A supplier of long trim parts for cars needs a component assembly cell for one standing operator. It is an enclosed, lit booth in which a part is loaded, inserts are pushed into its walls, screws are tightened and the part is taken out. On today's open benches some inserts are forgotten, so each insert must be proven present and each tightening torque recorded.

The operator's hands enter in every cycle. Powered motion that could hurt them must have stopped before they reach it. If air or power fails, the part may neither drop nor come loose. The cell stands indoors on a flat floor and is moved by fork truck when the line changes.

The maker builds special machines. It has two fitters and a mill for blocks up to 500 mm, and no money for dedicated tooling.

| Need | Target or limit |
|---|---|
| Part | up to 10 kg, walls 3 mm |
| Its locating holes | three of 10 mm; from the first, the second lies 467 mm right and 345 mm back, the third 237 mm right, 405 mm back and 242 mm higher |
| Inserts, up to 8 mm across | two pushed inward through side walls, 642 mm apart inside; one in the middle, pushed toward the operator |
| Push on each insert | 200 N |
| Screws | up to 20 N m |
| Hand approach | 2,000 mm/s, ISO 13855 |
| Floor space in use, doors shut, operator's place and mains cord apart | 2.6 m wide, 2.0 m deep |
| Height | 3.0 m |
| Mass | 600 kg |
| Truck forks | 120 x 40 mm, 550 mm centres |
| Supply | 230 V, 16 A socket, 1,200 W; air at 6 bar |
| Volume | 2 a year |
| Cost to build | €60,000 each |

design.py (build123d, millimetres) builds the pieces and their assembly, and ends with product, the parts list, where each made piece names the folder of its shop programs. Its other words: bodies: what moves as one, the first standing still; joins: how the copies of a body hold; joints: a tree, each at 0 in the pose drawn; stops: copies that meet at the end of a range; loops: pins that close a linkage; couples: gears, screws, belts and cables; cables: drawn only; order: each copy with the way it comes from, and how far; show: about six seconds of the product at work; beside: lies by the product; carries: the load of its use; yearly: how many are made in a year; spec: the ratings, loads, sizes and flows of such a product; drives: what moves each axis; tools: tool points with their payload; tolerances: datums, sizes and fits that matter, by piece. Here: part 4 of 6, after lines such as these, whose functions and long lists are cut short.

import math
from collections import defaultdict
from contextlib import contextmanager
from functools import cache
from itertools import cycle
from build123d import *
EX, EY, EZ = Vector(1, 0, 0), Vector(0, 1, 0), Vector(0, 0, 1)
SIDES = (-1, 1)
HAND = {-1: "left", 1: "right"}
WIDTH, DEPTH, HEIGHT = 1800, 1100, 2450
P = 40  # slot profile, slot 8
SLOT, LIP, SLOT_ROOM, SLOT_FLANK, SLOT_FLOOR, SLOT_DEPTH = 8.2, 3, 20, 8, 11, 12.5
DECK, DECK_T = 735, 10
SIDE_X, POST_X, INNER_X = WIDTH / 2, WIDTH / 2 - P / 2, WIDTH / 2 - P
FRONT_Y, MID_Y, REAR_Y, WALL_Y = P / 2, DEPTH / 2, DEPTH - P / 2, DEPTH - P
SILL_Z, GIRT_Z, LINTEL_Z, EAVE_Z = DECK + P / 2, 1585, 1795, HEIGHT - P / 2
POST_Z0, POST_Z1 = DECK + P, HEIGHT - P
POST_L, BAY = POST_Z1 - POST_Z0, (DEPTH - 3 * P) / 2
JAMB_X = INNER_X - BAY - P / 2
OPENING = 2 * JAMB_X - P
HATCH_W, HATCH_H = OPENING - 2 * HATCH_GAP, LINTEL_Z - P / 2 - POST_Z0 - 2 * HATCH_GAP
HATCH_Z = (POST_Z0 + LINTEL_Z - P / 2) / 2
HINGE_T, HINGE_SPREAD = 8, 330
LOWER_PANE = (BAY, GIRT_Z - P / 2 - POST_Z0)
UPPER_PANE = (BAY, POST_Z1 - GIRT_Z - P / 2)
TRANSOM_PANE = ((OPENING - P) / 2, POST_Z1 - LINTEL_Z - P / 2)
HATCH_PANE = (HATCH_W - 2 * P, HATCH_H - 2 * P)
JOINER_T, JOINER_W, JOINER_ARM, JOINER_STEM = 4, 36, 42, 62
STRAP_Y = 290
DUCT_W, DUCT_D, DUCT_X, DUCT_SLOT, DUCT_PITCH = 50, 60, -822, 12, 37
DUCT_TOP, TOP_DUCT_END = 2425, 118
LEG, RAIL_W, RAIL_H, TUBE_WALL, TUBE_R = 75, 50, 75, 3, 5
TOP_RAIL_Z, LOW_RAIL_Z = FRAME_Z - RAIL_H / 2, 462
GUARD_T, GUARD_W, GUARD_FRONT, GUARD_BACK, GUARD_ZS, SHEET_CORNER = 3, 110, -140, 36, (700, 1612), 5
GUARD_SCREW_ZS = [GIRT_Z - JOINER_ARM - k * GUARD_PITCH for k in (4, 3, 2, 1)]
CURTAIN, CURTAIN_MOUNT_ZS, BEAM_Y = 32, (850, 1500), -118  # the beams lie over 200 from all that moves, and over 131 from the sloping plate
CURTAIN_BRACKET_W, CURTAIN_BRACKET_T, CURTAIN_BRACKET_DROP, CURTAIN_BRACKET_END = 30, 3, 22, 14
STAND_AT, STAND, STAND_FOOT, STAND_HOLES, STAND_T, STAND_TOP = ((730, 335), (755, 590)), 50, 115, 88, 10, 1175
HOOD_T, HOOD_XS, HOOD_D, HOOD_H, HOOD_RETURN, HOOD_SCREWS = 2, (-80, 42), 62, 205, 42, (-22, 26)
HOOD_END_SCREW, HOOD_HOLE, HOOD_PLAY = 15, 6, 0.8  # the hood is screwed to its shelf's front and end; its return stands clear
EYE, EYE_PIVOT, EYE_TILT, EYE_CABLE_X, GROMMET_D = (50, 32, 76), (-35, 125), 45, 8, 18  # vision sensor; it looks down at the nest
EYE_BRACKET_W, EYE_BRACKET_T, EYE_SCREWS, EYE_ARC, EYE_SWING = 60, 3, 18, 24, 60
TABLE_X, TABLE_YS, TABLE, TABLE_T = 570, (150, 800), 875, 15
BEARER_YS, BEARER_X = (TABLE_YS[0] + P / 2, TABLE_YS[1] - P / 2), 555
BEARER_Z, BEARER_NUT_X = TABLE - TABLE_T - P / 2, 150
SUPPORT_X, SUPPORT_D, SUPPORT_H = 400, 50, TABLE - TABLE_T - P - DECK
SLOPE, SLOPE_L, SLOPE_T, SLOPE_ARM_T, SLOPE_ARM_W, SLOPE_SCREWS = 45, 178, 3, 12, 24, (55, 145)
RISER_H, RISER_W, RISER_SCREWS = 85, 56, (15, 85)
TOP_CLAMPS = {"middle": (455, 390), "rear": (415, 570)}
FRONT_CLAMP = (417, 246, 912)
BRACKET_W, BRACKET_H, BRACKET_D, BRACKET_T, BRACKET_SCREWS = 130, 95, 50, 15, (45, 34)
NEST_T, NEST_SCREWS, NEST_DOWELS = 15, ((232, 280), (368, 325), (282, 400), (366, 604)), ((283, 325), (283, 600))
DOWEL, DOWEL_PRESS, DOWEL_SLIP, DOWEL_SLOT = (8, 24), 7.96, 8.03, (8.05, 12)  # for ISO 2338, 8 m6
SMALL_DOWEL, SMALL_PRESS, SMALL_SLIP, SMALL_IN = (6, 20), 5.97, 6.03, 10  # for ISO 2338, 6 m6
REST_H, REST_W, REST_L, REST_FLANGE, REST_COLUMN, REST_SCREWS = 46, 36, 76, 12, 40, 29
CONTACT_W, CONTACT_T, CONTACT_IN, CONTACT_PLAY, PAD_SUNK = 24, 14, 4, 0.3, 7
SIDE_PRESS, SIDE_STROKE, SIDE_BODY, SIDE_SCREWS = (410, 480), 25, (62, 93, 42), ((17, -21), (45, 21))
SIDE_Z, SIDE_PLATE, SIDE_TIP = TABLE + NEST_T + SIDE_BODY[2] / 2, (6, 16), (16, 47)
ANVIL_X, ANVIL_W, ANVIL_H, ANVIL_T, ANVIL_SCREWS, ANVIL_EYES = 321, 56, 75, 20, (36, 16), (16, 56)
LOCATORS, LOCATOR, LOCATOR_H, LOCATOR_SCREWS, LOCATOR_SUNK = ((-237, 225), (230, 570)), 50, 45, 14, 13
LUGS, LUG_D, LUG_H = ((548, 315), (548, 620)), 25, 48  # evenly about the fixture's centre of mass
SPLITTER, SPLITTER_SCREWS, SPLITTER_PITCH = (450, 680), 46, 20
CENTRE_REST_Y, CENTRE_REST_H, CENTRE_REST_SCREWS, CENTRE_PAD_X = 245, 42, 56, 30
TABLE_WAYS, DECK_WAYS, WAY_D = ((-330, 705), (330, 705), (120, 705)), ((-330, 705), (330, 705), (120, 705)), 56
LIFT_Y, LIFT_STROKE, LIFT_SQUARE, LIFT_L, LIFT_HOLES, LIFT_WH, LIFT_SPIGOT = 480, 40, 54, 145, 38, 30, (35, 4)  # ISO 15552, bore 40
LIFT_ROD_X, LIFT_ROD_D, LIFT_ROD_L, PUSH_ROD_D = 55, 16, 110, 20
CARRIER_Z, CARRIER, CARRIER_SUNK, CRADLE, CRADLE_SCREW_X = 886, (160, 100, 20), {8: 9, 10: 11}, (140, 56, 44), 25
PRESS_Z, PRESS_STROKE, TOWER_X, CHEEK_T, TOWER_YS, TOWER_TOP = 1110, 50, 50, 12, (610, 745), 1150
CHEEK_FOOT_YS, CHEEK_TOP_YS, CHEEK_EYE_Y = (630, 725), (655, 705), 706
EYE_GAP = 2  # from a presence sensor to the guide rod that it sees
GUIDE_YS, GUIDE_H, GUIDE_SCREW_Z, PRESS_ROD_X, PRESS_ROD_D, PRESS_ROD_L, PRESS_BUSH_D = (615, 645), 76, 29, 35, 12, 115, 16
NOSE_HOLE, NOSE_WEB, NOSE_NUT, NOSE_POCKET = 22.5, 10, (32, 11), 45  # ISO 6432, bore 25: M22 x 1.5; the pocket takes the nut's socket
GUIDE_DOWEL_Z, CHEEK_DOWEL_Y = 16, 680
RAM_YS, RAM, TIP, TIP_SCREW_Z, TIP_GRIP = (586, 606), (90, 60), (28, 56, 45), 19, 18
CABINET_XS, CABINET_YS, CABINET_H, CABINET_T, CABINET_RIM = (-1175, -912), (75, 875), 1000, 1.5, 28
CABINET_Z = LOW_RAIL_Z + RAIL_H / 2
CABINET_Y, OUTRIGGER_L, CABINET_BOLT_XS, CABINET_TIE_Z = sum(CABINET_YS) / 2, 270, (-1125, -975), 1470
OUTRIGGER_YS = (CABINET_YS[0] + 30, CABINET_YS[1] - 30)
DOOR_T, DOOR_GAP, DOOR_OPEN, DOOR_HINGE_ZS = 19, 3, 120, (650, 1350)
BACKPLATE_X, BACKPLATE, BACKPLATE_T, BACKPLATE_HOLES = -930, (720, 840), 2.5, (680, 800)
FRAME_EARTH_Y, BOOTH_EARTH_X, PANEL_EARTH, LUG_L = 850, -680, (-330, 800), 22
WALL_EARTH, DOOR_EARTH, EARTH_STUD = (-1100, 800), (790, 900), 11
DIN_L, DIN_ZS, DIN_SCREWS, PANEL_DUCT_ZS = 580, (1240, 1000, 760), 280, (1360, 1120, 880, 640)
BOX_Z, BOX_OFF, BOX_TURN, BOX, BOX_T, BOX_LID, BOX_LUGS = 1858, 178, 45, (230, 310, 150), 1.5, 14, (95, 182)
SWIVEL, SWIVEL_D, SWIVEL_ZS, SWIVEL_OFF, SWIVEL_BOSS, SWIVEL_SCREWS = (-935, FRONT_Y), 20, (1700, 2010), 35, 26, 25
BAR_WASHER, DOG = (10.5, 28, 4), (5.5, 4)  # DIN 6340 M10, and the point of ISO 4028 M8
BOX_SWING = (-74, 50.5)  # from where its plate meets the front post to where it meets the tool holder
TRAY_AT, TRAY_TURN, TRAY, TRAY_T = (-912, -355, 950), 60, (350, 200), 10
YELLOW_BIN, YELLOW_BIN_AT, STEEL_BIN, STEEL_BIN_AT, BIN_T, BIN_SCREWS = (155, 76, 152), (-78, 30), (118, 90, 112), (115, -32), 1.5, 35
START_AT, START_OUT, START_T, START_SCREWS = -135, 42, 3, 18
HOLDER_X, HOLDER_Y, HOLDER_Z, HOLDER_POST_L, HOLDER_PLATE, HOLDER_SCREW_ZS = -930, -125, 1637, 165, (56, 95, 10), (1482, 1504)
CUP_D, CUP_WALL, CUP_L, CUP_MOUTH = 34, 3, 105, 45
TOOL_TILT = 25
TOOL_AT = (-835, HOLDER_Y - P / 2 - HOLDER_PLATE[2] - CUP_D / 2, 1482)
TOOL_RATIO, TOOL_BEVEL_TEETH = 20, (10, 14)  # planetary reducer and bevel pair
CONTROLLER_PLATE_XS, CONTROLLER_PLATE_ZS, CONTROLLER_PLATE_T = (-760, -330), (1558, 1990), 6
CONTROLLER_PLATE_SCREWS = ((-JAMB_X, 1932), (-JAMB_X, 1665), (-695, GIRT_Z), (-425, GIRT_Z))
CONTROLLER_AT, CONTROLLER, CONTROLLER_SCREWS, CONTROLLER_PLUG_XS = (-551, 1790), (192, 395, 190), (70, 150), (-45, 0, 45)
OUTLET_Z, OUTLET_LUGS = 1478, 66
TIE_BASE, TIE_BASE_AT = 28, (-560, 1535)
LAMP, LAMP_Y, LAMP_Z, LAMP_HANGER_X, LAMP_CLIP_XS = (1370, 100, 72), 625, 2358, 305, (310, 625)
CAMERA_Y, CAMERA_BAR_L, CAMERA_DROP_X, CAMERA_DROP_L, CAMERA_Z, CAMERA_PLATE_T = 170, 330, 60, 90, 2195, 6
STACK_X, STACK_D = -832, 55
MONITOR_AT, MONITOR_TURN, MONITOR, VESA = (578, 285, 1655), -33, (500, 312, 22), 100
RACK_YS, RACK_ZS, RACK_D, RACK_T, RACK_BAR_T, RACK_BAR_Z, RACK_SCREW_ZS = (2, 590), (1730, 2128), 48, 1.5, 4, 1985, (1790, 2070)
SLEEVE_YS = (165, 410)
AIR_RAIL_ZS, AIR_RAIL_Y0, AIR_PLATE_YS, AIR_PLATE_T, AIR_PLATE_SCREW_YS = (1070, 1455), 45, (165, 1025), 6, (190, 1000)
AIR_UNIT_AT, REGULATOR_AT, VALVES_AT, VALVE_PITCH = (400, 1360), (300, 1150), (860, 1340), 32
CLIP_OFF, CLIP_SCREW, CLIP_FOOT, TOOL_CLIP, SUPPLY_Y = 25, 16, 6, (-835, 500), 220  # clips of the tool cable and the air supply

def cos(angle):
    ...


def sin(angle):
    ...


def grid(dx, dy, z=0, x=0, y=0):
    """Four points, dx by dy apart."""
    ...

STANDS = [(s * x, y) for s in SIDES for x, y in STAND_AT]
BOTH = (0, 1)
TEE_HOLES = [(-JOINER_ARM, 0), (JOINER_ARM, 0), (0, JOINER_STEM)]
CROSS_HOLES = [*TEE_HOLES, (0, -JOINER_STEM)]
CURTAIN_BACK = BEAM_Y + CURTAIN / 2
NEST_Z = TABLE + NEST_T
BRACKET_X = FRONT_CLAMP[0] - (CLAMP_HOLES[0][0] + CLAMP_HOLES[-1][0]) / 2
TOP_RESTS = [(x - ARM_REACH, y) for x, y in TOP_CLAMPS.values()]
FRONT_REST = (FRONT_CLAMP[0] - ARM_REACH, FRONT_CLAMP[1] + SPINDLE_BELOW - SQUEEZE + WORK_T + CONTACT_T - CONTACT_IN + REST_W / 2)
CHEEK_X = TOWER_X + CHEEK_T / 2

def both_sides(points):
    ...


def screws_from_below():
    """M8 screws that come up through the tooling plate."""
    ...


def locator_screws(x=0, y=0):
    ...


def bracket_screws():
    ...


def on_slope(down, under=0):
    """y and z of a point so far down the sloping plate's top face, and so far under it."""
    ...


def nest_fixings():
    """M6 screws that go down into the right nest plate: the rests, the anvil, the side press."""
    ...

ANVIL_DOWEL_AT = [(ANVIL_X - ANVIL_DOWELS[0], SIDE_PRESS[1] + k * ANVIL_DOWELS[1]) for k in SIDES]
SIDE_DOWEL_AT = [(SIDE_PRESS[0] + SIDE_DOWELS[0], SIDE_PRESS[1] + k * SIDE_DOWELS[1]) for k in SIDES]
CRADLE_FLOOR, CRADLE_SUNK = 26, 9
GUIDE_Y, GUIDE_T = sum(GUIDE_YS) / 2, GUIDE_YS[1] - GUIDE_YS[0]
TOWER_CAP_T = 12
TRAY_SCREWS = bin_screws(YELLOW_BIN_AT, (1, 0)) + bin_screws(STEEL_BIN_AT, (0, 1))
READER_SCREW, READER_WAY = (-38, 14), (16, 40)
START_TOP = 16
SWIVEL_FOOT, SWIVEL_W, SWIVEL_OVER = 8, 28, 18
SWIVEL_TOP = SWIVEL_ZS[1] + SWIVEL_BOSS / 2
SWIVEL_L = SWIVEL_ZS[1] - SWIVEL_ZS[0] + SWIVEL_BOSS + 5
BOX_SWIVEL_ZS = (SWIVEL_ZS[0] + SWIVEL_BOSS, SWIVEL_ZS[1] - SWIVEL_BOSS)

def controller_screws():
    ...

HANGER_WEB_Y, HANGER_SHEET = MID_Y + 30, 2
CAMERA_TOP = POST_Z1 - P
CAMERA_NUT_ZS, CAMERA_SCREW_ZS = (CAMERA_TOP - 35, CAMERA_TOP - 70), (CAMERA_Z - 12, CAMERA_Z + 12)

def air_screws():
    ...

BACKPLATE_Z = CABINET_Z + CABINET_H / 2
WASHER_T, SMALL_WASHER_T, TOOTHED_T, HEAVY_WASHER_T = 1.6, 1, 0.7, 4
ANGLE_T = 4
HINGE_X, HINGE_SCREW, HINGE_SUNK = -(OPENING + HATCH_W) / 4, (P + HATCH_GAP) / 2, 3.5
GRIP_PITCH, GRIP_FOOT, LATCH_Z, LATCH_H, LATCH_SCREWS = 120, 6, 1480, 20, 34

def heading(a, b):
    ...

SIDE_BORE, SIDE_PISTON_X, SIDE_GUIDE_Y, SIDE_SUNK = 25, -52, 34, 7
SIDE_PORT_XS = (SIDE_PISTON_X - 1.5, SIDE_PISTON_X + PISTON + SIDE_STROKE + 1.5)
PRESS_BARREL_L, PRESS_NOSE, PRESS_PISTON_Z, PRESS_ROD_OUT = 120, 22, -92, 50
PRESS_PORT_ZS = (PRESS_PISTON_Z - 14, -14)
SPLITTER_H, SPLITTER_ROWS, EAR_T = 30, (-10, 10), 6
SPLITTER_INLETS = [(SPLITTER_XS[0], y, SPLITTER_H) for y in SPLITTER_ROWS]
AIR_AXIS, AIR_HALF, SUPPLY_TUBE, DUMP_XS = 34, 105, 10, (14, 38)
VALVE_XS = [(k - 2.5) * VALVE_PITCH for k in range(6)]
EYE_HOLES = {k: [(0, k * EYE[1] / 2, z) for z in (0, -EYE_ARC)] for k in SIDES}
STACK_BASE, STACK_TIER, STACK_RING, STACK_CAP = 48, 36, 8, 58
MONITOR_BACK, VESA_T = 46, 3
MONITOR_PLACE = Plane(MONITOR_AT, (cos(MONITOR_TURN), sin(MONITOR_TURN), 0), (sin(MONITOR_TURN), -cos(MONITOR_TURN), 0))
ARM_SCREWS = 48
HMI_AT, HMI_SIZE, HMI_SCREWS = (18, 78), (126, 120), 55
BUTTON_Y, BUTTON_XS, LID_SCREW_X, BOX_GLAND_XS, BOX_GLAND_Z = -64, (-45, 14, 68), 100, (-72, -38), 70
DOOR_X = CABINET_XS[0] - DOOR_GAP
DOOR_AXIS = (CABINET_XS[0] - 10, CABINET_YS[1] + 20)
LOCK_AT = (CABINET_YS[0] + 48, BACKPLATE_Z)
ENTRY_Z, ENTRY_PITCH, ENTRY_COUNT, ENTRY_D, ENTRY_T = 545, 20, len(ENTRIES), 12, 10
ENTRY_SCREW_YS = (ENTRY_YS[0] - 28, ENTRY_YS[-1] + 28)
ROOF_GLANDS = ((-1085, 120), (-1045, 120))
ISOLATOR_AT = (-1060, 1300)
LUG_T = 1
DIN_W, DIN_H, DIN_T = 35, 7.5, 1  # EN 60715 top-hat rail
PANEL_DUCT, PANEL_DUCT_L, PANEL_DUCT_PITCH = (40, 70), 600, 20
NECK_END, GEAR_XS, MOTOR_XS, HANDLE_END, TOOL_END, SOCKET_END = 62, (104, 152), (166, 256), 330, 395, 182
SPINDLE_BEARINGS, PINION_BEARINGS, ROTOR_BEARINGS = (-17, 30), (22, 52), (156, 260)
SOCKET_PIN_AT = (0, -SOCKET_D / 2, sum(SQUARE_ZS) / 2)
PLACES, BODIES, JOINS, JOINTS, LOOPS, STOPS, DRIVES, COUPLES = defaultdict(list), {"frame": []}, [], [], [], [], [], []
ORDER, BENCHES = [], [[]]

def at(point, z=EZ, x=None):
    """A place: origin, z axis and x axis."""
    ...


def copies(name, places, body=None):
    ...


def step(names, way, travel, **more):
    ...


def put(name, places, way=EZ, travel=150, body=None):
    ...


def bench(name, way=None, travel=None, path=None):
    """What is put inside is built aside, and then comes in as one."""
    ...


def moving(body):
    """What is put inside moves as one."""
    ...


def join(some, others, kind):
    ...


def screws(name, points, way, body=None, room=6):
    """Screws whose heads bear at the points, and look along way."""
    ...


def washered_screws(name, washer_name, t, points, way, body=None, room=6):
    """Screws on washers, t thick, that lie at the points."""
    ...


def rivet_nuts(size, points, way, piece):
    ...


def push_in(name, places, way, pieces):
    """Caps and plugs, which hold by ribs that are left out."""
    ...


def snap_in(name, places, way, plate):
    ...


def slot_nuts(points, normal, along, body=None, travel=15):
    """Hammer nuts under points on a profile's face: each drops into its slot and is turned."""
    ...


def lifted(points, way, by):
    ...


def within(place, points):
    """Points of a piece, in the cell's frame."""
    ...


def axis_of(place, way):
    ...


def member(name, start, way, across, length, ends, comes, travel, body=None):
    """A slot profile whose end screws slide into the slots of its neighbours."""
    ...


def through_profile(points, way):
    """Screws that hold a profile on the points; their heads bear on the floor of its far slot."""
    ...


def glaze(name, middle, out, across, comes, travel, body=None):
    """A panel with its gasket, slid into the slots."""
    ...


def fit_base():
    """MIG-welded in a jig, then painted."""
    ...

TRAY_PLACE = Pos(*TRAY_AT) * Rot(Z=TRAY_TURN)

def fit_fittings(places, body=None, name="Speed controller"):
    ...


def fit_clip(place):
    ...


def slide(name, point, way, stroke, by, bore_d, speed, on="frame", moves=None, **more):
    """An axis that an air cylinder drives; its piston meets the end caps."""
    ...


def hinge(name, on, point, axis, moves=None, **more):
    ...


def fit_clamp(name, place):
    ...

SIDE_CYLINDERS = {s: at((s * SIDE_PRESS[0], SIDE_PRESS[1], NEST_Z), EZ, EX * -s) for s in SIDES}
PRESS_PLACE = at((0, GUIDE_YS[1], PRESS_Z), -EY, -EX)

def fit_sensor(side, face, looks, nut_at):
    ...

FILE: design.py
def fit_pads(places):
    for place in places:
        put("Contact pad", place, axis_of(place, EZ), 30)
        washered_screws("Cap screw M5x16", "Small washer", SMALL_WASHER_T, within(place, [(0, 0, CONTACT_T - PAD_SUNK)]), axis_of(place, EZ))


def small_dowels(points, way, pieces):
    """Pressed from way into the pieces, whose faces lie at the points."""
    join(put("Small dowel", [at(p, way) for p in lifted(points, -way, SMALL_IN)], way, 30), pieces, "press")


def fit_nest(s, table):
    def here(points, z):
        return [(s * x, y, z) for x, y in points]

    out, hand = EX * s, HAND[s]
    join(put("Dowel", [Pos(*p) for p in here(NEST_DOWELS, TABLE - DOWEL[1] / 2)]), table, "press")
    plate = put("Nest plate", at((0, 0, TABLE + NEST_T / 2), EZ * s, out))
    small_dowels(here(SIDE_DOWEL_AT, NEST_Z), EZ, plate)
    screws("Cap screw M8x30", here(NEST_SCREWS, NEST_Z), EZ)
    rests, anvil, press = nest_fixings()
    tops = [at(p, EZ, EY) for p in here(TOP_RESTS, NEST_Z)]
    front = Pos(*here([FRONT_REST], NEST_Z)[0])
    put("Top rest", tops)
    put("Front rest", front)
    with bench(f"{hand} anvil", EZ, 150):
        small_dowels(here(ANVIL_DOWEL_AT, NEST_Z), -EZ, put("Anvil", at((s * ANVIL_X, SIDE_PRESS[1], NEST_Z), EZ, out)))
    screws("Cap screw M6x25", here(rests + anvil, NEST_Z + REST_FLANGE), EZ)
    fit_pads([*[top * Pos(0, 0, REST_H - CONTACT_IN) for top in tops], front * at((0, CONTACT_IN - REST_W / 2, FRONT_CLAMP[2] - NEST_Z), -EY, EX)])
    for k in SIDES:
        fit_sensor(s, (s * (ANVIL_X - 1), SIDE_PRESS[1] + k * ANVIL_EYES[0], NEST_Z + ANVIL_EYES[1]), out, ANVIL_T - 1)
    name, place = f"{hand} press", SIDE_CYLINDERS[s]
    with bench(name, EZ, 150):
        by = step(copies("Side cylinder", place) + copies("Side slide", place, name), EZ, 20)
        put("Side tip", place * at((SIDE_PLATE[1], 0, SIDE_BODY[2] / 2), EX), -out, 20, name)
    screws("Cap screw M6x45", here(press, NEST_Z + SIDE_BODY[2] - SIDE_SUNK), EZ)
    fit_fittings([place * Pos(x, 0, SIDE_BODY[2]) for x in SIDE_PORT_XS])
    slide(name, place.position + EZ * (SIDE_BODY[2] / 2), -out, SIDE_STROKE, by, SIDE_BORE, 100)
    put("Riser", [at(p, EY * -s, out) for p in here(TOP_CLAMPS.values(), TABLE)])
    put("Clamp bracket", Pos(s * BRACKET_X, FRONT_CLAMP[1], TABLE))
    screws("Cap screw M8x30", here(bracket_screws(), TABLE + BRACKET_T), EZ)
    put("Lug post", [Pos(*p) for p in here(LUGS, TABLE)])
    middle = sum(y for _, y in LUGS) / 2
    put("Eye bolt", [at((x, y, z), EZ, (x, y - middle, 0)) for x, y, z in here(LUGS, TABLE + LUG_H)], EZ, 30)  # each ring lies in the plane of its sling
    splitter = at(here([SPLITTER], TABLE)[0], EZ, out)
    put("Air splitter", splitter)
    screws("Button screw M6x16", here([(SPLITTER[0] + k * SPLITTER_SCREWS, SPLITTER[1]) for k in SIDES], TABLE + EAR_T), EZ)
    put("Quick-exhaust valve", [Pos(p) for p in within(splitter, SPLITTER_INLETS)], EZ, 20)


def fit_tower():
    with bench("press head", EZ, 200):
        guide = put("Guide block", at((0, GUIDE_YS[1], PRESS_Z), -EY, EX))
        join(put("Press bush", [at((s * PRESS_ROD_X, GUIDE_YS[1], PRESS_Z), -EY) for s in SIDES], -EY, 40), guide, "press")
        by = step(copies("Press cylinder", PRESS_PLACE) + copies("Press piston", PRESS_PLACE, "centre press"), EY, 60)
        put("Nose nut", PRESS_PLACE * Pos(0, 0, NOSE_WEB), -EY, PRESS_ROD_OUT)
        fit_fittings([PRESS_PLACE * at((0, 15, z), EY) for z in PRESS_PORT_ZS])
        put("Thin nut M10", at((0, RAM_YS[1], PRESS_Z), EY), -EY, 20, "centre press")
        with bench("ram", -EY, PRESS_ROD_L + 10):
            put("Ram", at((0, RAM_YS[1], PRESS_Z), -EY, EX), body="centre press")
            put("Press rod", [at((s * PRESS_ROD_X, RAM_YS[1], PRESS_Z), EY) for s in SIDES], EY, 20, "centre press")
            screws("Cap screw M6x25", [(s * PRESS_ROD_X, RAM_YS[0] + 7, PRESS_Z) for s in SIDES], -EY, "centre press")
            put("Press tip", at((0, RAM_YS[0], PRESS_Z), -EY, EX), -EY, 20, "centre press")
            seats = [(0, RAM_YS[0] - TIP_GRIP, PRESS_Z + k * TIP_SCREW_Z) for k in SIDES]
            washered_screws("Cap screw M5x30", "Small washer", SMALL_WASHER_T, seats, -EY, "centre press")
    for s in SIDES:
        small_dowels([(s * TOWER_X, GUIDE_Y, PRESS_Z + k * GUIDE_DOWEL_Z) for k in SIDES], EX * s, guide)
        cheek = put("Cheek", at((s * CHEEK_X, 0, 0), EX, EY), EX * s, 40)
        screws("Cap screw M6x25", [(s * (TOWER_X + CHEEK_T), GUIDE_Y, PRESS_Z + k * GUIDE_SCREW_Z) for k in SIDES], EX * s)
        for z, way in ((TABLE, -EZ), (TOWER_TOP, EZ)):
            small_dowels([(s * CHEEK_X, CHEEK_DOWEL_Y, z)], way, cheek)
        face = PRESS_ROD_X + PRESS_ROD_D / 2 + EYE_GAP
        fit_sensor(0, (s * face, CHEEK_EYE_Y, PRESS_Z), EX * -s, TOWER_X + CHEEK_T - face)
    cap = put("Tower cap", Pos(0, 0, TOWER_TOP))
    screws("Cap screw M6x25", [(x, y, TOWER_TOP + TOWER_CAP_T) for x, y in both_sides([(CHEEK_X, y) for y in CHEEK_TOP_YS])], EZ)
    join(put("Diamond pin", Pos(0, GUIDE_Y, TOWER_TOP + TOWER_CAP_T), EZ, 30), cap, "press")
    slide("centre press", PRESS_PLACE.position, -EY, PRESS_STROKE, by, 25, 100)


def fit_fixture():
    under = TABLE - TABLE_T
    with bench("fixture", EZ, 400):
        bearers = put("Fixture bearer", [at((-BEARER_X, y, BEARER_Z), EX, EY) for y in BEARER_YS])
        nuts = [(s * BEARER_NUT_X, y, under) for s in SIDES for y in BEARER_YS]
        slot_nuts(nuts, EZ, EX)
        for s in SIDES:
            push_in("End cap", at((s * BEARER_X, BEARER_YS[1], BEARER_Z), EX * s, EY), EX * s, bearers[1:])
        table = put("Tooling plate", Pos(0, 0, under))
        screws("Cap screw M6x25", lifted(nuts, EZ, TABLE_T), EZ)
        join(put("Lift bush", [Pos(s * LIFT_ROD_X, LIFT_Y, TABLE) for s in SIDES], EZ, 60), table, "press")
        snap_in("Table bush", [Pos(x, y, TABLE) for x, y in TABLE_WAYS], EZ, table)
        for s in SIDES:
            fit_nest(s, table)
        join(put("Dowel", [Pos(x, y, TABLE - DOWEL[1] / 2) for x, y in LOCATORS]), table, "press")
        for (x, y), pin in zip(LOCATORS, ("Locating pin", "Diamond pin")):
            locator = put("Locator", Pos(x, y, TABLE))
            screws("Cap screw M8x45", [(*p, TABLE + LOCATOR_H - LOCATOR_SUNK) for p in locator_screws(x, y)], EZ)
            join(put(pin, Pos(x, y, TABLE + LOCATOR_H) * Rot(Z=heading(*LOCATORS)), EZ, 30), locator, "press")
        put("Centre rest", Pos(0, CENTRE_REST_Y, TABLE))
        screws("Cap screw M8x30", [(x, y, under) for x, y in screws_from_below()], -EZ)
        fit_pads([Pos(k * CENTRE_PAD_X, CENTRE_REST_Y, TABLE + CENTRE_REST_H - CONTACT_IN) for k in SIDES])
        with bench("tower", EZ, 100):
            fit_tower()
        screws("Cap screw M6x30", [(x, y, under) for x, y in both_sides([(CHEEK_X, y) for y in CHEEK_FOOT_YS])], -EZ)
    screws("Cap screw M8x70", [(s * SUPPORT_X, y, TABLE) for s in SIDES for y in BEARER_YS], EZ)
    for s in SIDES:
        for name, (x, y) in TOP_CLAMPS.items():
            fit_clamp(f"{HAND[s]} {name} clamp", at((s * x, y, TABLE + RISER_H), EZ, EX * -s))
        fit_clamp(f"{HAND[s]} front clamp", at((s * FRONT_CLAMP[0], *FRONT_CLAMP[1:]), -EY, EX * -s))
    top = CARRIER_Z + CARRIER[2]
    # The rods stand in their bushes when their screws are tightened from above, which sets their spacing
    put("Lift rod", [at((s * LIFT_ROD_X, LIFT_Y, CARRIER_Z), -EZ) for s in SIDES], body="lift")
    put("Carrier", Pos(0, LIFT_Y, CARRIER_Z), body="lift")
    screws("Cap screw M8x30", [(s * LIFT_ROD_X, LIFT_Y, top - CARRIER_SUNK[8]) for s in SIDES], EZ, "lift")
    screws("Cap screw M10x25", [(0, LIFT_Y, top - CARRIER_SUNK[10])], EZ, "lift")
    put("Cradle", Pos(0, LIFT_Y, top), EZ, 60, "lift")
    seats = [(s * CRADLE_SCREW_X, LIFT_Y, top + CRADLE_FLOOR - CRADLE_SUNK) for s in SIDES]
    washered_screws("Cap screw M6x30", "Washer", WASHER_T, seats, EZ, "lift")
    for s in SIDES:
        put("Slope arm", at((s * (BEARER_X + SLOPE_ARM_T / 2), 0, 0), EX, EY), -EY, 220)
        screws("Cap screw M8x30", [(s * (BEARER_X + SLOPE_ARM_T), BEARER_YS[0], BEARER_Z)], EX * s)
    normal = Vector(0, -sin(SLOPE), cos(SLOPE))
    put("Sloping plate", at((0, *on_slope(0, SLOPE_T)), normal, EX), -EY, 220)
    screws("Button screw M5x12", [(s * (BEARER_X + SLOPE_ARM_T / 2), *on_slope(d)) for s in SIDES for d in SLOPE_SCREWS], normal)


def eye_place(x, y):
    """Of the vision sensor on the post that stands there."""
    return at((x, y, STAND_TOP), EZ, (x, 0, 0)) * Pos(EYE_PIVOT[0], 0, EYE_PIVOT[1]) * Rot(Y=-EYE_TILT)


def fit_stands():
    for x, y in STANDS:
        s = 1 if x > 0 else -1
        shelf = Vector(x, y, STAND_TOP - STAND_T / 2)
        with bench(f"sensor post {len(PLACES['Stand tube']) + 1}", EZ, 150):
            foot = put("Stand foot", Pos(x, y, DECK))
            post, top = put("Stand tube", Pos(x, y, DECK + STAND_T)), put("Stand shelf", at(shelf, EZ * s, EX * s))
            join(post, foot + top, "weld")
            snap_in("Grommet", Pos(x + s * EYE_CABLE_X, y, STAND_TOP), EZ, top)
            bracket, eye = Pos(x + s * EYE_PIVOT[0], y, STAND_TOP), eye_place(x, y)
            put("Sensor bracket", bracket)
            screws("Button screw M5x10", within(bracket, [(k * EYE_SCREWS, 0, EYE_BRACKET_T) for k in SIDES]), EZ)
            put("Vision sensor", eye, -EY, 40)
            washered_screws("Button screw M5x12", "Small washer", SMALL_WASHER_T, lifted(within(eye, EYE_HOLES[s]), EY, EYE_BRACKET_T), EY)
            put(HAND[s].title() + " hood", Pos(shelf), EX * s, 140)
            screws("Button screw M5x12", [shelf + Vector(s * dx, -HOOD_D / 2, 0) for dx in HOOD_SCREWS], -EY)
            screws("Button screw M5x12", [shelf + Vector(s * HOOD_XS[1], HOOD_END_SCREW, 0)], EX * s)
        screws("Cap screw M6x20", grid(STAND_HOLES, STAND_HOLES, DECK + STAND_T, x, y), EZ)


LOWER_Z, UPPER_Z = POST_Z0 + LOWER_PANE[1] / 2, POST_Z1 - UPPER_PANE[1] / 2
BAY_YS = ((FRONT_Y + MID_Y) / 2, (MID_Y + REAR_Y) / 2)


def fit_joiner(name, place, holes, slots):
    """A joining plate with a hammer nut under each hole; slots: the way each nut's slot runs, in the plate's frame."""
    normal, points = axis_of(place, EZ), within(place, [(x, y, 0) for x, y in holes])
    for point, slot in zip(points, slots):
        slot_nuts([point], normal, axis_of(place, slot))
    put(name, place, normal, 30)
    screws("Button screw M6x12", lifted(points, normal, JOINER_T), normal)


def tee_place(point, normal, stem):
    return at(point, normal, stem.cross(normal))


def fit_side_wall(s):
    x, face, out = s * POST_X, s * SIDE_X, EX * s
    with bench(f"{HAND[s]} wall", out, 150):
        rails = put("Sill rail", at((x, 0, SILL_Z), EY, EX))
        member("Wall post", (x, MID_Y, POST_Z0), EZ, EX, POST_L, BOTH, -EY, MID_Y + P)
        rails += put("Eave rail", at((x, 0, EAVE_Z), EY, EX), -EY, MID_Y + P)
        for y, comes, post, post_y in zip(BAY_YS, (-EY, EY), ("Wall post", "Rear post"), (FRONT_Y, REAR_Y)):
            glaze("Lower", (x, y, LOWER_Z), out, EY, comes, MID_Y + P)
            put("Girt", at((x, y - BAY / 2, GIRT_Z), EY, EX), comes, MID_Y + P)
            glaze("Upper", (x, y, UPPER_Z), out, EY, comes, MID_Y + P)
            member(post, (x, post_y, POST_Z0), EZ, EX, POST_L, BOTH, comes, 2 * P)
        for y, way in ((0, -EY), (DEPTH, EY)):
            push_in("End cap", [at((x, y, z), way, EX) for z in (SILL_Z, EAVE_Z)], way, rails)
        for point, stem in (((face, MID_Y, EAVE_Z), -EZ), ((face, FRONT_Y, GIRT_Z), EY), ((face, REAR_Y, GIRT_Z), -EY)):
            fit_joiner("Tee plate", tee_place(point, out, stem), TEE_HOLES, (EX, EX, EY))
        fit_joiner("Cross plate", at((face, MID_Y, GIRT_Z), out, EZ), CROSS_HOLES, (EX, EX, EY, EY))
    ys = [MID_Y + k * STRAP_Y for k in SIDES]
    slot_nuts([(face, y, SILL_Z) for y in ys], out, EY)
    put("Strap", [at((face, y, (SILL_Z + TOP_RAIL_Z) / 2), out, EZ) for y in ys], out, 30)
    for name, z in (("Button screw M6x12", SILL_Z), ("Button screw M6x16", TOP_RAIL_Z)):
        screws(name, [(face + s * JOINER_T, y, z) for y in ys], out)


def bolt_side_wall(s):
    """Through the side wall into the cores of the cross members."""
    bare = [(REAR_Y, SILL_Z), (REAR_Y, EAVE_Z), (FRONT_Y, EAVE_Z)]
    washered_screws("Button screw M8x60", "Heavy washer", HEAVY_WASHER_T, [(s * SIDE_X, y, z) for y, z in bare], EX * s)
    screws("Button screw M8x60", [(s * (SIDE_X + JOINER_T), y, z) for y, z in ((MID_Y, EAVE_Z), (REAR_Y, GIRT_Z))], EX * s)


def fit_rear_wall_and_roof():
    transom_z = POST_Z1 - TRANSOM_PANE[1]
    with bench("rear wall", EX, 2 * P):
        member("Jamb", (-JAMB_X, REAR_Y, POST_Z0), EZ, EX, POST_L, BOTH, EZ, 100)
        member("Lintel", (-OPENING / 2, REAR_Y, LINTEL_Z), EX, EY, OPENING, BOTH, EZ, 700)
        member("Mullion", (0, REAR_Y, transom_z), EZ, EX, TRANSOM_PANE[1], BOTH, EX, JAMB_X + P)
        member("Jamb", (JAMB_X, REAR_Y, POST_Z0), EZ, EX, POST_L, BOTH, -EZ, 700)
        for s in SIDES:
            glaze("Transom", (s * JAMB_X / 2, REAR_Y, transom_z + TRANSOM_PANE[1] / 2), EY, EX, EZ, 650)
            member("Short beam", (s * (JAMB_X + P / 2), REAR_Y, GIRT_Z), EX * s, EY, BAY, (0,), EZ, 900)
        rails = put("Rear rail", [at((-INNER_X, REAR_Y, z), EX, EY) for z in (SILL_Z, EAVE_Z)], EX, 2 * INNER_X)
        for s in SIDES:
            for name, z in (("Lower", LOWER_Z), ("Upper", UPPER_Z)):
                glaze(name, (s * (INNER_X - BAY / 2), REAR_Y, z), EY, EX, EX * s, BAY + P)
        slot_nuts([BOOTH_LUG.position], -EY, EX)
        fit_earth(BOOTH_LUG)
    join(put("Corner duct", at((DUCT_X, WALL_Y, DECK), -EY, EZ), -EY, 100), rails, "glue")
    join(put("Top duct", at((DUCT_X + DUCT_W / 2, WALL_Y, DUCT_TOP - DUCT_W / 2), -EY, EX), -EY, 100), rails[1:], "glue")
    glaze("Rear roof", (0, BAY_YS[1], EAVE_Z), EZ, EX, EX, WIDTH)
    with bench("front roof", EX, WIDTH):
        put("Roof beam", at((-INNER_X, MID_Y, EAVE_Z), EX, EY))
        member("Short beam", (0, P, EAVE_Z), EY, EX, BAY, BOTH, EX, SIDE_X)
        put("Roof beam", at((-INNER_X, FRONT_Y, EAVE_Z), EX, EY), EX, SIDE_X)
        for s in SIDES:
            glaze("Front roof", (s * (INNER_X + P / 2) / 2, BAY_YS[0], EAVE_Z), EZ, EX, EX * s, SIDE_X)
        fit_joiner("Tee plate", tee_place((0, FRONT_Y, HEIGHT), EZ, EY), TEE_HOLES, (EX, EX, EY))


def fit_hatch():
    stile_x, low = (HATCH_W - P) / 2, HATCH_Z - HATCH_H / 2
    grip = [(stile_x, DEPTH, HATCH_Z + k * GRIP_PITCH / 2) for k in SIDES]
    latch = {x: [(x, DEPTH, LATCH_Z + k * LATCH_SCREWS) for k in SIDES] for x in (stile_x, JAMB_X)}
    slot_nuts(latch[JAMB_X], EY, EZ)
    switch = put("Hatch switch", at((JAMB_X, DEPTH, LATCH_Z), EY, EZ), EY, 40)
    screws("Button screw M6x16", lifted(latch[JAMB_X], EY, GRIP_FOOT), EY)
    zs = [HATCH_Z + k * HINGE_SPREAD for k in SIDES]
    slot_nuts([(-JAMB_X, DEPTH, z) for z in zs], EY, EZ)
    with bench("hatch", EY, 100):
        put("Hatch stile", at((-stile_x, REAR_Y, low), EZ, EX), body="hatch")
        member("Hatch rail", (P / 2 - stile_x, REAR_Y, low + P / 2), EX, EY, HATCH_PANE[0], BOTH, -EZ, 2 * P, "hatch")
        put("Hatch stile", at((stile_x, REAR_Y, low), EZ, EX), EZ, 2 * P, "hatch")
        glaze("Hatch", (0, REAR_Y, HATCH_Z), EY, EX, EZ, HATCH_H, "hatch")
        member("Hatch rail", (P / 2 - stile_x, REAR_Y, low + HATCH_H - P / 2), EX, EY, HATCH_PANE[0], BOTH, EZ, 2 * P, "hatch")
        slot_nuts([*grip, *latch[stile_x], *[(-stile_x, DEPTH, z) for z in zs]], EY, EZ, "hatch")
        put("Hatch handle", at((stile_x, DEPTH, HATCH_Z), EY, EZ), EY, 40, "hatch")
        actuator = put("Hatch actuator", at((stile_x, DEPTH, LATCH_Z), EY, EZ), EY, 40, "hatch")
        screws("Button screw M6x16", lifted(grip + latch[stile_x], EY, GRIP_FOOT), EY, "hatch")
        for z in zs:
            place = Pos(HINGE_X, DEPTH + HINGE_T, z)
            leaves_ = step(copies("Hinge frame leaf", place) + copies("Hinge door leaf", place, "hatch"), EY, 40)
        screws("Button screw M6x12", [(-stile_x, DEPTH + HINGE_T - HINGE_SUNK, z) for z in zs], EY, "hatch")
    screws("Button screw M6x12", [(-JAMB_X, DEPTH + HINGE_T - HINGE_SUNK, z) for z in zs], EY)
    hinge("hatch", "frame", Vector(HINGE_X, DEPTH + HINGE_T, HATCH_Z), EZ, range=[0, 180], holds_by="hand")
    STOPS.extend([{"joint": "hatch", "at": 0, "between": actuator + switch}, {"joint": "hatch", "at": 180, "between": leaves_[::-1]}])


def fit_curtain(s):
    out, x, t = EX * s, s * POST_X, CURTAIN_BRACKET_T
    arms = [z - CURTAIN_BRACKET_DROP for z in CURTAIN_MOUNT_ZS]
    mounts, bolts = [(x, 0, z - CURTAIN_BRACKET_DROP) for z in arms], [(x, CURTAIN_BACK / 2, z) for z in arms]
    slot_nuts(mounts, -EY, EZ)
    put("Curtain bracket", [Pos(x, 0, z) for z in arms], -EY, 30)
    screws("Button screw M6x12", lifted(mounts, -EY, t), -EY)
    with bench(f"{HAND[s]} curtain", -out, 80):
        put("Curtain sender" if s < 0 else "Curtain receiver", at((x, BEAM_Y + s * CURTAIN / 2, 0), EZ, out))
        put("Curtain bracket", [at((x, CURTAIN_BACK, z), -EZ, EX) for z in arms], EY, 20)
        screws("Button screw M6x12", [(x, CURTAIN_BACK + t, z) for z in CURTAIN_MOUNT_ZS], EY)
    screws("Cap screw M6x16", lifted(bolts, EZ, t), EZ)
    put("Nut M6", [at(p, -EZ) for p in lifted(bolts, -EZ, t)], -EZ, 15)
    points = [(s * SIDE_X, FRONT_Y, z) for z in GUARD_SCREW_ZS]
    slot_nuts(points, out, EZ)
    put("Guard packer", at(points[0], out, EZ), out, 30)
    put(HAND[s].title() + " guard", Pos(0, 0, 0), out, 120)
    screws("Button screw M6x16", lifted(points, out, JOINER_T + GUARD_T), out)


AIR_X = SIDE_X + P + AIR_PLATE_T
AIR_UNIT, REGULATOR, VALVES = (at((AIR_X, *p), EX, EY) for p in (AIR_UNIT_AT, REGULATOR_AT, VALVES_AT))


def fit_air_panel():
    posts = [(SIDE_X, y, z) for y in (MID_Y, REAR_Y) for z in AIR_RAIL_ZS]
    slot_nuts(posts, EX, EZ)
    rails = put("Air rail", [at((SIDE_X + P / 2, AIR_RAIL_Y0, z), EY, EX) for z in AIR_RAIL_ZS], EX, 60)
    through_profile(posts, EX)
    for y, way in ((AIR_RAIL_Y0, -EY), (DEPTH, EY)):
        push_in("End cap", [at((SIDE_X + P / 2, y, z), way, EX) for z in AIR_RAIL_ZS], way, rails)
    slot_nuts([(SIDE_X, SUPPLY_Y - CLIP_SCREW, EAVE_Z)], EX, EY)
    fit_clip(at((SIDE_X, SUPPLY_Y, EAVE_Z), EX, -EY))
    corners = [(SIDE_X + P, y, z) for y in AIR_PLATE_SCREW_YS for z in AIR_RAIL_ZS]
    slot_nuts(corners, EX, EY)
    with bench("air panel", EX, 80):
        put("Air plate", at((SIDE_X + P, 0, 0), EX, EY))
        unit = [name for part in ("Air unit", "Filter knob", "Shut-off knob", "Pressure switch") for name in copies(part, AIR_UNIT)]
        step(unit + copies("Dump solenoid", [AIR_UNIT * Pos(x, 0, 0) for x in DUMP_XS]), EX, 60)
        step(copies("Lift regulator", REGULATOR) + copies("Regulator knob", REGULATOR), EX, 60)
        step(copies("Valve manifold", VALVES) + copies("Valve", [VALVES * Pos(x, 0, 0) for x in VALVE_XS]), EX, 60)
        screws("Button screw M5x12", [(AIR_X + EAR_T, y, z) for y, z in air_screws()], EX)
    screws("Button screw M6x16", lifted(corners, EX, AIR_PLATE_T), EX)


PANEL = at((BACKPLATE_X - BACKPLATE_T, CABINET_Y, 0), -EX, -EY)  # x toward the front, y is the height above the floor, z out
DIN_ROWS = [[("RCBO", -220), ("Breaker", -180), ("Power supply", -60), ("Contactor", 40), ("Contactor", 100), ("Circuit protector", 200)],
            [("Relay board", -162), ("Network switch", -70), ("Vision PC", -27), ("Safety controller", 35), ("PLC", 160)],
            [("Earth terminals", -202), ("Mains terminals", -150), ("Terminal strip", 30), ("Terminal strip", 150), ("Return terminals", 240)]]
DEVICES = [(name, x, z) for z, row in zip(DIN_ZS, DIN_ROWS) for name, x in row]
RISER_DUCT_X = PANEL_DUCT_L / 2 + PANEL_DUCT[0] / 2
FRAME_LUG, BOOTH_LUG = at((RAIL_W / 2 - SIDE_X, FRAME_EARTH_Y, CABINET_Z), EZ, EX), at((BOOTH_EARTH_X, WALL_Y, SILL_Z), -EY, -EX)
PANEL_LUG = PANEL * Pos(*PANEL_EARTH) * Rot(Z=90)
WALL_LUG = at((WALL_EARTH[0], CABINET_YS[1] - CABINET_T - EARTH_STUD, WALL_EARTH[1]), -EY, EZ)
DOOR_LUG = at((DOOR_X - DOOR_T + CABINET_T + EARTH_STUD, *DOOR_EARTH), EX, -EZ)


def fit_earth(place, screw="Button screw M6x10", body=None):
    """The toothed washer bites through paint or anodising."""
    way = axis_of(place, EZ)
    put("Toothed washer", place, way, 15, body)
    put("Earth lug", place * Pos(0, 0, TOOTHED_T), way, 15, body)
    screws(screw, within(place, [(0, 0, TOOTHED_T + LUG_T)]), way, body)


def fit_gland(place):
    way = axis_of(place, EZ)
    put("Cable gland", place, way, 20)
    put("Gland nut", place * at((0, 0, -CABINET_T), -EZ), -way, 12)


@contextmanager
def through_door(aside):
    """What is put inside comes in through the cabinet's opening, and then aside behind its rim."""
    first = len(BENCHES[-1])
    yield
    for move in BENCHES[-1][first:]:
        move["path"] = [move.pop("from") * move.pop("travel"), aside, -EX * 300]


def fit_cabinet():
    x1, tie = CABINET_XS[1], Vector(-SIDE_X, MID_Y, CABINET_TIE_Z)
    slot_nuts([tie], -EX, EZ)
    put("Cabinet spacer", at(tie, -EX), -EX, 30)
    with bench("cabinet", -EX, 350):
        cabinet = put("Cabinet", Pos(0, 0, 0))
        step(copies("Entry plate", Pos(0, 0, 0)) + copies("Entry bar", Pos(0, 0, 0)), EX, 20)
        screws("Button screw M5x10", [(x1 - CABINET_T, y, ENTRY_Z) for y in ENTRY_SCREW_YS], -EX)
        for x, y in ROOF_GLANDS:
            fit_gland(Pos(x, y, CABINET_Z + CABINET_H))
        with through_door(-EY * 40):
            fit_earth(WALL_LUG)
    for y, inward in zip(OUTRIGGER_YS, (EY, -EY)):
        with through_door(inward * 40 + EZ * 40):
            washered_screws("Button screw M6x16", "Washer", WASHER_T, [(x, y, CABINET_Z + CABINET_T) for x in CABINET_BOLT_XS], EZ)
    washered_screws("Cap screw M6x25", "Washer", WASHER_T, [(x1 - CABINET_T, MID_Y, CABINET_TIE_Z)], -EX)
    with bench("backplate", -EX, 300):
        plate = put("Backplate", PANEL * Pos(0, BACKPLATE_Z, -BACKPLATE_T))
        rivet_nuts(5, within(PANEL, [(k * DIN_SCREWS, z, 0) for z in DIN_ZS for k in SIDES]), -EX, plate[0])
        rivet_nuts(6, [PANEL_LUG.position], -EX, plate[0])
        for z, row in zip(DIN_ZS, DIN_ROWS):
            rail = put("DIN rail", PANEL * Pos(0, z, 0), -EX, 20)
            screws("Button screw M5x10", within(PANEL, [(k * DIN_SCREWS, z, DIN_T) for k in SIDES]), -EX)
            for name, x in row:
                join(put(name, PANEL * Pos(x, z, 0), -EX, 30), rail, "snap")
        join(put("Panel duct", [PANEL * Pos(-PANEL_DUCT_L / 2, z, 0) for z in PANEL_DUCT_ZS], -EX), plate, "glue")
        join(put("Riser duct", PANEL * Pos(RISER_DUCT_X, PANEL_DUCT_ZS[-1] - PANEL_DUCT[0] / 2, 0) * Rot(Z=90), -EX), plate, "glue")
        fit_earth(PANEL_LUG, "Button screw M6x12")
    studs = within(PANEL, grid(*BACKPLATE_HOLES, 0, 0, BACKPLATE_Z))
    washered_screws("Button screw M6x16", "Washer", WASHER_T, studs, -EX, room=280)
    isolator = at((ISOLATOR_AT[0], CABINET_YS[1], ISOLATOR_AT[1]), EY, -EX)
    put("Isolator handle", isolator, EY, 30)
    BENCHES[-1].append({"put": copies("Isolator", isolator * Pos(0, 0, -CABINET_T)), "path": [[0, -40, 0], [-200, 0, 0]]})
    door = copies("Cabinet door", Pos(0, 0, 0), "cabinet door") + copies("Cabinet seal", Pos(0, 0, 0), "cabinet door")
    lock = copies("Cabinet lock", Pos(0, 0, 0), "cabinet lock")
    with bench("door", path=[[0, 0, 24], [0, 10, 0], [-80, 0, 0]]):
        step(door + lock, EZ, 20)
        fit_earth(DOOR_LUG, body="cabinet door")
    hinge("cabinet door", "frame", Vector(*DOOR_AXIS, BACKPLATE_Z), -EZ, range=[0, DOOR_OPEN], holds_by="hand", after={"cabinet lock": 90})
    hinge("cabinet lock", "cabinet door", Vector(DOOR_X, *LOCK_AT), EX, range=[0, 90], holds_by=lock + door[:1])  # its stops are inside it
    STOPS.append({"joint": "cabinet door", "at": DOOR_OPEN, "between": door[:1] + cabinet})


BOX_RIGHT, BOX_OUT = Vector(cos(BOX_TURN), sin(BOX_TURN), 0), Vector(sin(BOX_TURN), -cos(BOX_TURN), 0)
BOX_PLACE = at(Vector(*SWIVEL, BOX_Z) - BOX_RIGHT * BOX_OFF - BOX_OUT * SWIVEL_OFF, BOX_OUT, BOX_RIGHT)
BOX_GLANDS = [BOX_PLACE * at((x, 2 - BOX[1] / 2, BOX_GLAND_Z), -EY) for x in BOX_GLAND_XS]


def fit_swivel_blocks(places):
    normal = axis_of(places[0], EZ)
    put("Swivel block", places, normal, 60)
    screws("Button screw M6x16", [p for place in places for p in within(place, [(k * SWIVEL_SCREWS, 0, SWIVEL_FOOT) for k in SIDES])], normal)


def on_bar(name, places, length):
    """Screws of swivel blocks that bear on the bar."""
    return put(name, [place * Pos(0, 0, SWIVEL_OFF + SWIVEL_D / 2 + length) for place in places], axis_of(places[0], EZ), 20)

def fit_operator_box():
    on_post = [at((-SIDE_X, FRONT_Y, z), -EX, EZ) for z in SWIVEL_ZS]
    on_plate = [BOX_PLACE * at((BOX_OFF, z - BOX_Z, 0), EZ, EY) for z in BOX_SWIVEL_ZS]
    slot_nuts([(-SIDE_X, FRONT_Y, z + k * SWIVEL_SCREWS) for z in SWIVEL_ZS for k in SIDES], -EX, EZ)
    fit_swivel_blocks(on_post)
    lid = BOX_PLACE * Pos(0, 0, BOX[2])
    with bench("operator box", -EX, 150), moving("operator box"):
        plate = put("Box plate", BOX_PLACE)
        fit_swivel_blocks(on_plate)
        brakes = on_bar("Brake screw", on_plate, 10)
        put("Operator box", BOX_PLACE, BOX_OUT, 50)
        screws("Cap screw M6x10", within(BOX_PLACE, grid(2 * BOX_LUGS[0], 2 * BOX_LUGS[1], 3)), BOX_OUT)
        for place in BOX_GLANDS:
            fit_gland(place)
        with bench("operator lid", BOX_OUT, 80):
            put("Operator lid", BOX_PLACE)
            put("Touch panel", lid * Pos(*HMI_AT), BOX_OUT, 60)
            screws("Button screw M4x8", within(lid, [(HMI_AT[0] + k * (HMI_SCREWS + 1), HMI_AT[1], -BOX_T) for k in SIDES]), -BOX_OUT)
            buttons = [lid * Pos(x, BUTTON_Y) for x in BUTTON_XS]
            put("Stop collar", buttons[0], BOX_OUT, 20)
            for name, place in zip(("Stop button", "Push button", "Push button"), buttons):
                put(name, place, BOX_OUT, 40)
            put("Contact block", [place * Pos(0, 0, -BOX_T) for place in buttons], -BOX_OUT, 30)
        screws("Button screw M5x12", within(lid, [(LID_SCREW_X, 0, BOX_T)]), BOX_OUT)
    bar = put("Swivel bar", Pos(*SWIVEL, SWIVEL_TOP - SWIVEL_L), EZ, SWIVEL_L + 10)
    washered_screws("Cap screw M10x25", "Bar washer", BAR_WASHER[2], [(*SWIVEL, SWIVEL_TOP)], EZ)
    on_bar("Dog screw", on_post[:1], 8)
    on_bar("Set screw M8x10", on_post[1:], 10)
    hinge("operator box", "frame", Vector(*SWIVEL, BOX_Z), EZ, range=list(BOX_SWING), holds_by=brakes[:1] + bar)
    return plate


START_PLACE = TRAY_PLACE * Pos(START_AT, -TRAY[1] / 2 - START_OUT, START_TOP)
READER_PLACE = TRAY_PLACE * Pos(YELLOW_BIN_AT[0] + READER_SCREW[0], YELLOW_BIN_AT[1] - YELLOW_BIN[1] / 2 + BIN_T, BIN_T)


def fit_tray():
    edge = -axis_of(TRAY_PLACE, EY)
    for name, place in (("Yellow bin", TRAY_PLACE * Pos(*YELLOW_BIN_AT)), ("Screw bin", TRAY_PLACE * Pos(*STEEL_BIN_AT) * Rot(Z=90))):
        with bench(name.lower(), EZ, 180):
            welded = put(name + " floor", place)
            for turn in (0, 180):
                wall = put(name + " wall", place * Rot(Z=turn), EZ, 180)
                join(wall, welded, "weld")
                welded += wall
    screws("Button screw M5x10", within(TRAY_PLACE, [(x, y, BIN_T) for x, y in TRAY_SCREWS]), EZ)
    put("Code reader", READER_PLACE, EZ, 170)
    screws("Button screw M5x10", within(READER_PLACE, [(0, -BIN_T, READER_SCREW[1] - BIN_T)]), edge)
    put("Start bracket", TRAY_PLACE * Pos(START_AT, -TRAY[1] / 2, 0), edge, 30)
    screws("Button screw M5x12", within(TRAY_PLACE, [(START_AT + k * START_SCREWS, -TRAY[1] / 2 - START_T, -TRAY_T / 2) for k in SIDES]), edge)
    step(copies("Start cover", START_PLACE) + copies("Start button", START_PLACE), EZ, 40)
    put("Button nut", START_PLACE * at((0, 0, -START_T), -EZ), -EZ, 30)


TOOL_AXIS, TOOL_ALONG = Vector(-cos(TOOL_TILT), 0, -sin(TOOL_TILT)), Vector(sin(TOOL_TILT), 0, -cos(TOOL_TILT))
TOOL_PLACE = at(TOOL_AT, TOOL_AXIS, TOOL_ALONG)


def angle_seats(corner, up, out):
    """Under the two screws of an angle bracket that lies on a face looking up, against one looking out: point, normal and the way of the slot."""
    return (corner + out * (P / 2), up, out), (corner + up * (P / 2), out, up)


def angle_nut(point, normal, along):
    slot_nuts([point], normal, along)


def angle_screw(point, normal, _):
    screws("Button screw M6x12", [point + normal * ANGLE_T], normal)


def fit_holder_beam():
    """It carries the tool holder out past the curtain's guard."""
    root = Vector(-POST_X, 0, HOLDER_Z)
    corners = [(root + up * (P / 2), up, -EY) for up in (EZ, -EZ)]
    on_beam, on_post = zip(*[angle_seats(*corner) for corner in corners])
    for seat in on_post:
        angle_nut(*seat)
    with bench("holder beam", -EY, 100):
        put("Holder beam", at(root, -EY, EX))
        for (corner, up, out), seat in zip(corners, on_beam):
            angle_nut(*seat)
            put("Angle bracket", at(corner, up, up.cross(out)), up, 30)
            angle_screw(*seat)
    for seat in on_post:
        angle_screw(*seat)


def fit_tool(box_plate):
    front, corner = HOLDER_Y - P / 2, Vector(-SIDE_X, HOLDER_Y + P / 2, HOLDER_Z)
    on_beam, on_arm = angle_seats(corner, -EX, EY)
    with bench("tool holder", -EY, 100):
        arm = put("Holder arm", at((HOLDER_X - P / 2, HOLDER_Y, HOLDER_Z), EX, EY))
        low = Vector(HOLDER_X, HOLDER_Y, HOLDER_Z - P / 2 - HOLDER_POST_L)
        push_in("End cap", at(low, -EZ, EX), -EZ, put("Holder post", Pos(low), -EZ, 30))
        washered_screws("Button screw M8x60", "Heavy washer", HEAVY_WASHER_T, [(HOLDER_X, HOLDER_Y, HOLDER_Z + P / 2)], EZ)
        caps = [push_in("End cap", at((x, HOLDER_Y, HOLDER_Z), way, EY), way, arm) for x, way in ((HOLDER_X - P / 2, -EX), (-INNER_X, EX))]
        angle_nut(*on_arm)
        points = [(HOLDER_X, front, z) for z in HOLDER_SCREW_ZS]
        slot_nuts(points, -EY, EZ)
        with bench("tool cup", -EY, 30):
            join(put("Holder plate", at((HOLDER_X, front, 0), -EY, EX)), put("Tool cup", TOOL_PLACE * Pos(0, 0, CUP_MOUTH), -EY, 30), "weld")
        screws("Cap screw M6x20", lifted(points, -EY, HOLDER_PLATE[2]), -EY)
    washered_screws("Button screw M8x60", "Heavy washer", HEAVY_WASHER_T, [(-POST_X, front, HOLDER_Z)], -EY)
    angle_nut(*on_beam)
    put("Angle bracket", at(corner, -EX, -EZ), EZ, 40)
    for seat in (on_beam, on_arm):
        angle_screw(*seat)
    STOPS.extend({"joint": "operator box", "at": end, "between": box_plate + other} for end, other in zip(BOX_SWING, (["Wall post-2"], caps[0])))
    case = [name for part in ("head", "seal", "transducer", "reducer", "handle", "front band", "rear band", "stator", "resolver", "board")
            for name in copies("Tool " + part, TOOL_PLACE, "tool")]
    case += copies("Tool bearing", [TOOL_PLACE * Pos(0, 0, z) for z in SPINDLE_BEARINGS]
                   + [TOOL_PLACE * at((x, 0, 0), EX) for x in PINION_BEARINGS + ROTOR_BEARINGS], "tool")
    spindle, pinion, rotor = (copies("Tool " + part, TOOL_PLACE, "tool " + part) for part in ("spindle", "pinion", "rotor"))
    with bench("nutrunner", -TOOL_AXIS, SOCKET_END):
        step(case + spindle + pinion + rotor, EZ, 20)
        socket, pin = put("Bit socket", TOOL_PLACE, TOOL_AXIS, 20, "tool spindle"), TOOL_PLACE * at(SOCKET_PIN_AT, EY)
        join(put("Socket pin", pin, axis_of(pin, EZ), 25, "tool spindle"), socket, "press")
    JOINTS.append({"name": "tool", "type": "slide", "on": "frame", "moves": "tool", "at": TOOL_AT, "axis": -TOOL_AXIS, "range": [0, SOCKET_END - CUP_MOUTH + 5], "loose": True})
    hinge("tool spindle", "tool", TOOL_AT, TOOL_AXIS)
    hinge("tool pinion", "tool", TOOL_AT, TOOL_ALONG)
    hinge("tool rotor", "tool", TOOL_AT, TOOL_ALONG)
    bevel = TOOL_BEVEL_TEETH[1] / TOOL_BEVEL_TEETH[0]
    COUPLES.extend([{"follows": "tool pinion", "drive": "tool spindle", "ratio": bevel, "between": pinion + spindle, "unit": True},
                    {"follows": "tool rotor", "drive": "tool pinion", "ratio": TOOL_RATIO, "between": rotor + pinion, "unit": True}])
    DRIVES.append({"joint": "tool spindle", "by": ["Tool stator-1", *rotor], "rated": 8, "peak": 20, "speed": 4800})


CONTROLLER_PLACE = at((CONTROLLER_AT[0], WALL_Y - CONTROLLER_PLATE_T, CONTROLLER_AT[1]), -EY, EX)
OUTLET_PLACE = at((-JAMB_X, WALL_Y, OUTLET_Z), -EY, EX)


def fit_booth_fittings():
    for x, z in CONTROLLER_PLATE_SCREWS:
        slot_nuts([(x, WALL_Y, z)], -EY, EX if z == GIRT_Z else EZ)
    with bench("tool controller", -EY, 300):
        put("Controller plate", at((0, WALL_Y, 0), -EY, EX))
        step([name for part in ("Tool controller", "Controller screen", "Controller knob") for name in copies(part, CONTROLLER_PLACE)], -EY, 50)
        screws("Button screw M6x16", [(x, WALL_Y, z) for x, z in controller_screws()], EY)
    screws("Button screw M6x16", [(x, WALL_Y - CONTROLLER_PLATE_T, z) for x, z in CONTROLLER_PLATE_SCREWS], -EY)
    points = [(-JAMB_X, WALL_Y, OUTLET_Z + k * OUTLET_LUGS) for k in SIDES]
    slot_nuts(points, -EY, EZ)
    put("Outlet box", OUTLET_PLACE, -EY)
    screws("Button screw M6x12", lifted(points, -EY, 4), -EY)
    join(put("Tie base", at((TIE_BASE_AT[0], REAR_Y - SLOT / 2, TIE_BASE_AT[1]), -EY, EX), -EY, 30), ["Lower panel-3"], "glue")

    points = [(s * LAMP_HANGER_X, MID_Y, POST_Z1) for s in SIDES]
    slot_nuts(points, -EZ, EX)
    with bench("lamp", -EZ, 100):
        step(copies("Lamp housing", Pos(0, LAMP_Y, LAMP_Z)) + copies("Lamp diffuser", Pos(0, LAMP_Y, LAMP_Z)), EZ, 20)
        put("Lamp hanger", [Pos(s * LAMP_HANGER_X, 0, 0) for s in SIDES])
        screws("Button screw M6x10", [(s * LAMP_HANGER_X, LAMP_Y, LAMP_Z + HANGER_SHEET) for s in SIDES], EZ)
    screws("Button screw M6x10", lifted(points, -EZ, HANGER_SHEET), -EZ)

    slot_nuts([(0, CAMERA_Y, POST_Z1)], -EZ, EY)
    with bench("camera bar", -EZ, 100):
        bar = put("Camera bar", at((-CAMERA_BAR_L / 2, CAMERA_Y, POST_Z1 - P / 2), EX, EY))
        member("Camera drop", (CAMERA_DROP_X, CAMERA_Y, CAMERA_TOP - CAMERA_DROP_L), EZ, EX, CAMERA_DROP_L, (1,), EX, CAMERA_BAR_L / 2)
        for s in SIDES:
            push_in("End cap", at((s * CAMERA_BAR_L / 2, CAMERA_Y, POST_Z1 - P / 2), EX * s, EY), EX * s, bar)
    through_profile([(0, CAMERA_Y, POST_Z1)], -EZ)
    face = CAMERA_DROP_X - P / 2
    points = [(face, CAMERA_Y, z) for z in CAMERA_NUT_ZS]
    slot_nuts(points, -EX, EZ)
    with bench("camera", -EX, 100):
        put("Camera plate", at((face, CAMERA_Y, 0), -EX, -EY))
        put("Camera", Pos(0, CAMERA_Y, CAMERA_Z), -EX, 30)
        screws("Cap screw M4x12", [(face, CAMERA_Y, z) for z in CAMERA_SCREW_ZS], EX)
    screws("Button screw M6x16", lifted(points, -EX, CAMERA_PLATE_T), -EX)

    stack = Pos(STACK_X, FRONT_Y, HEIGHT)
    tiers = [stack * Pos(0, 0, STACK_BASE + k * (STACK_TIER + STACK_RING)) for k in range(3)]
    slot_nuts([stack.position], EZ, EX)
    step(copies("Stack light", stack) + copies("Clear lens", tiers[:2]) + copies("Red lens", tiers[2]), EZ, 30)

    points = [(INNER_X, y, z) for y in (FRONT_Y, MID_Y) for z in RACK_SCREW_ZS]
    slot_nuts(points, -EX, EZ)
    with bench("document rack", -EX, 100):
        rack = at((INNER_X, 0, 0), EX, EY)
        back = put("Document rack", rack)
        join(put("Sleeve", [at((INNER_X - RACK_T, y, sum(RACK_ZS) / 2), -EX, -EY) for y in SLEEVE_YS], -EX, 60), back, "glue")
        join(back, put("Rack bar", rack, -EX, 20), "weld")
    screws("Button screw M6x10", lifted(points, -EX, RACK_T), -EX, room=70)
    join(put("Document pocket", at((-POST_X + SLOT / 2, BAY_YS[0] + 25, 1840), EX, EY), EX, 60), ["Upper panel-1"], "glue")

    points = [(INNER_X, MID_Y, MONITOR_AT[2] + k * ARM_SCREWS) for k in SIDES]
    slot_nuts(points, -EX, EZ, travel=80)
    with bench("monitor", -EX, 200):
        put("Monitor arm", Pos(0, 0, 0))
        put("Monitor", Location(MONITOR_PLACE), MONITOR_PLACE.z_dir, 30)
        screws("Cap screw M4x12", within(Location(MONITOR_PLACE), grid(VESA, VESA, -MONITOR_BACK - VESA_T)), -MONITOR_PLACE.z_dir)
    screws("Button screw M6x16", lifted(points, -EX, EAR_T), -EX, room=600)


PLUG_AT = Vector(-590, 1240, 24)

with bench("base", EZ, 200):
    fit_base()
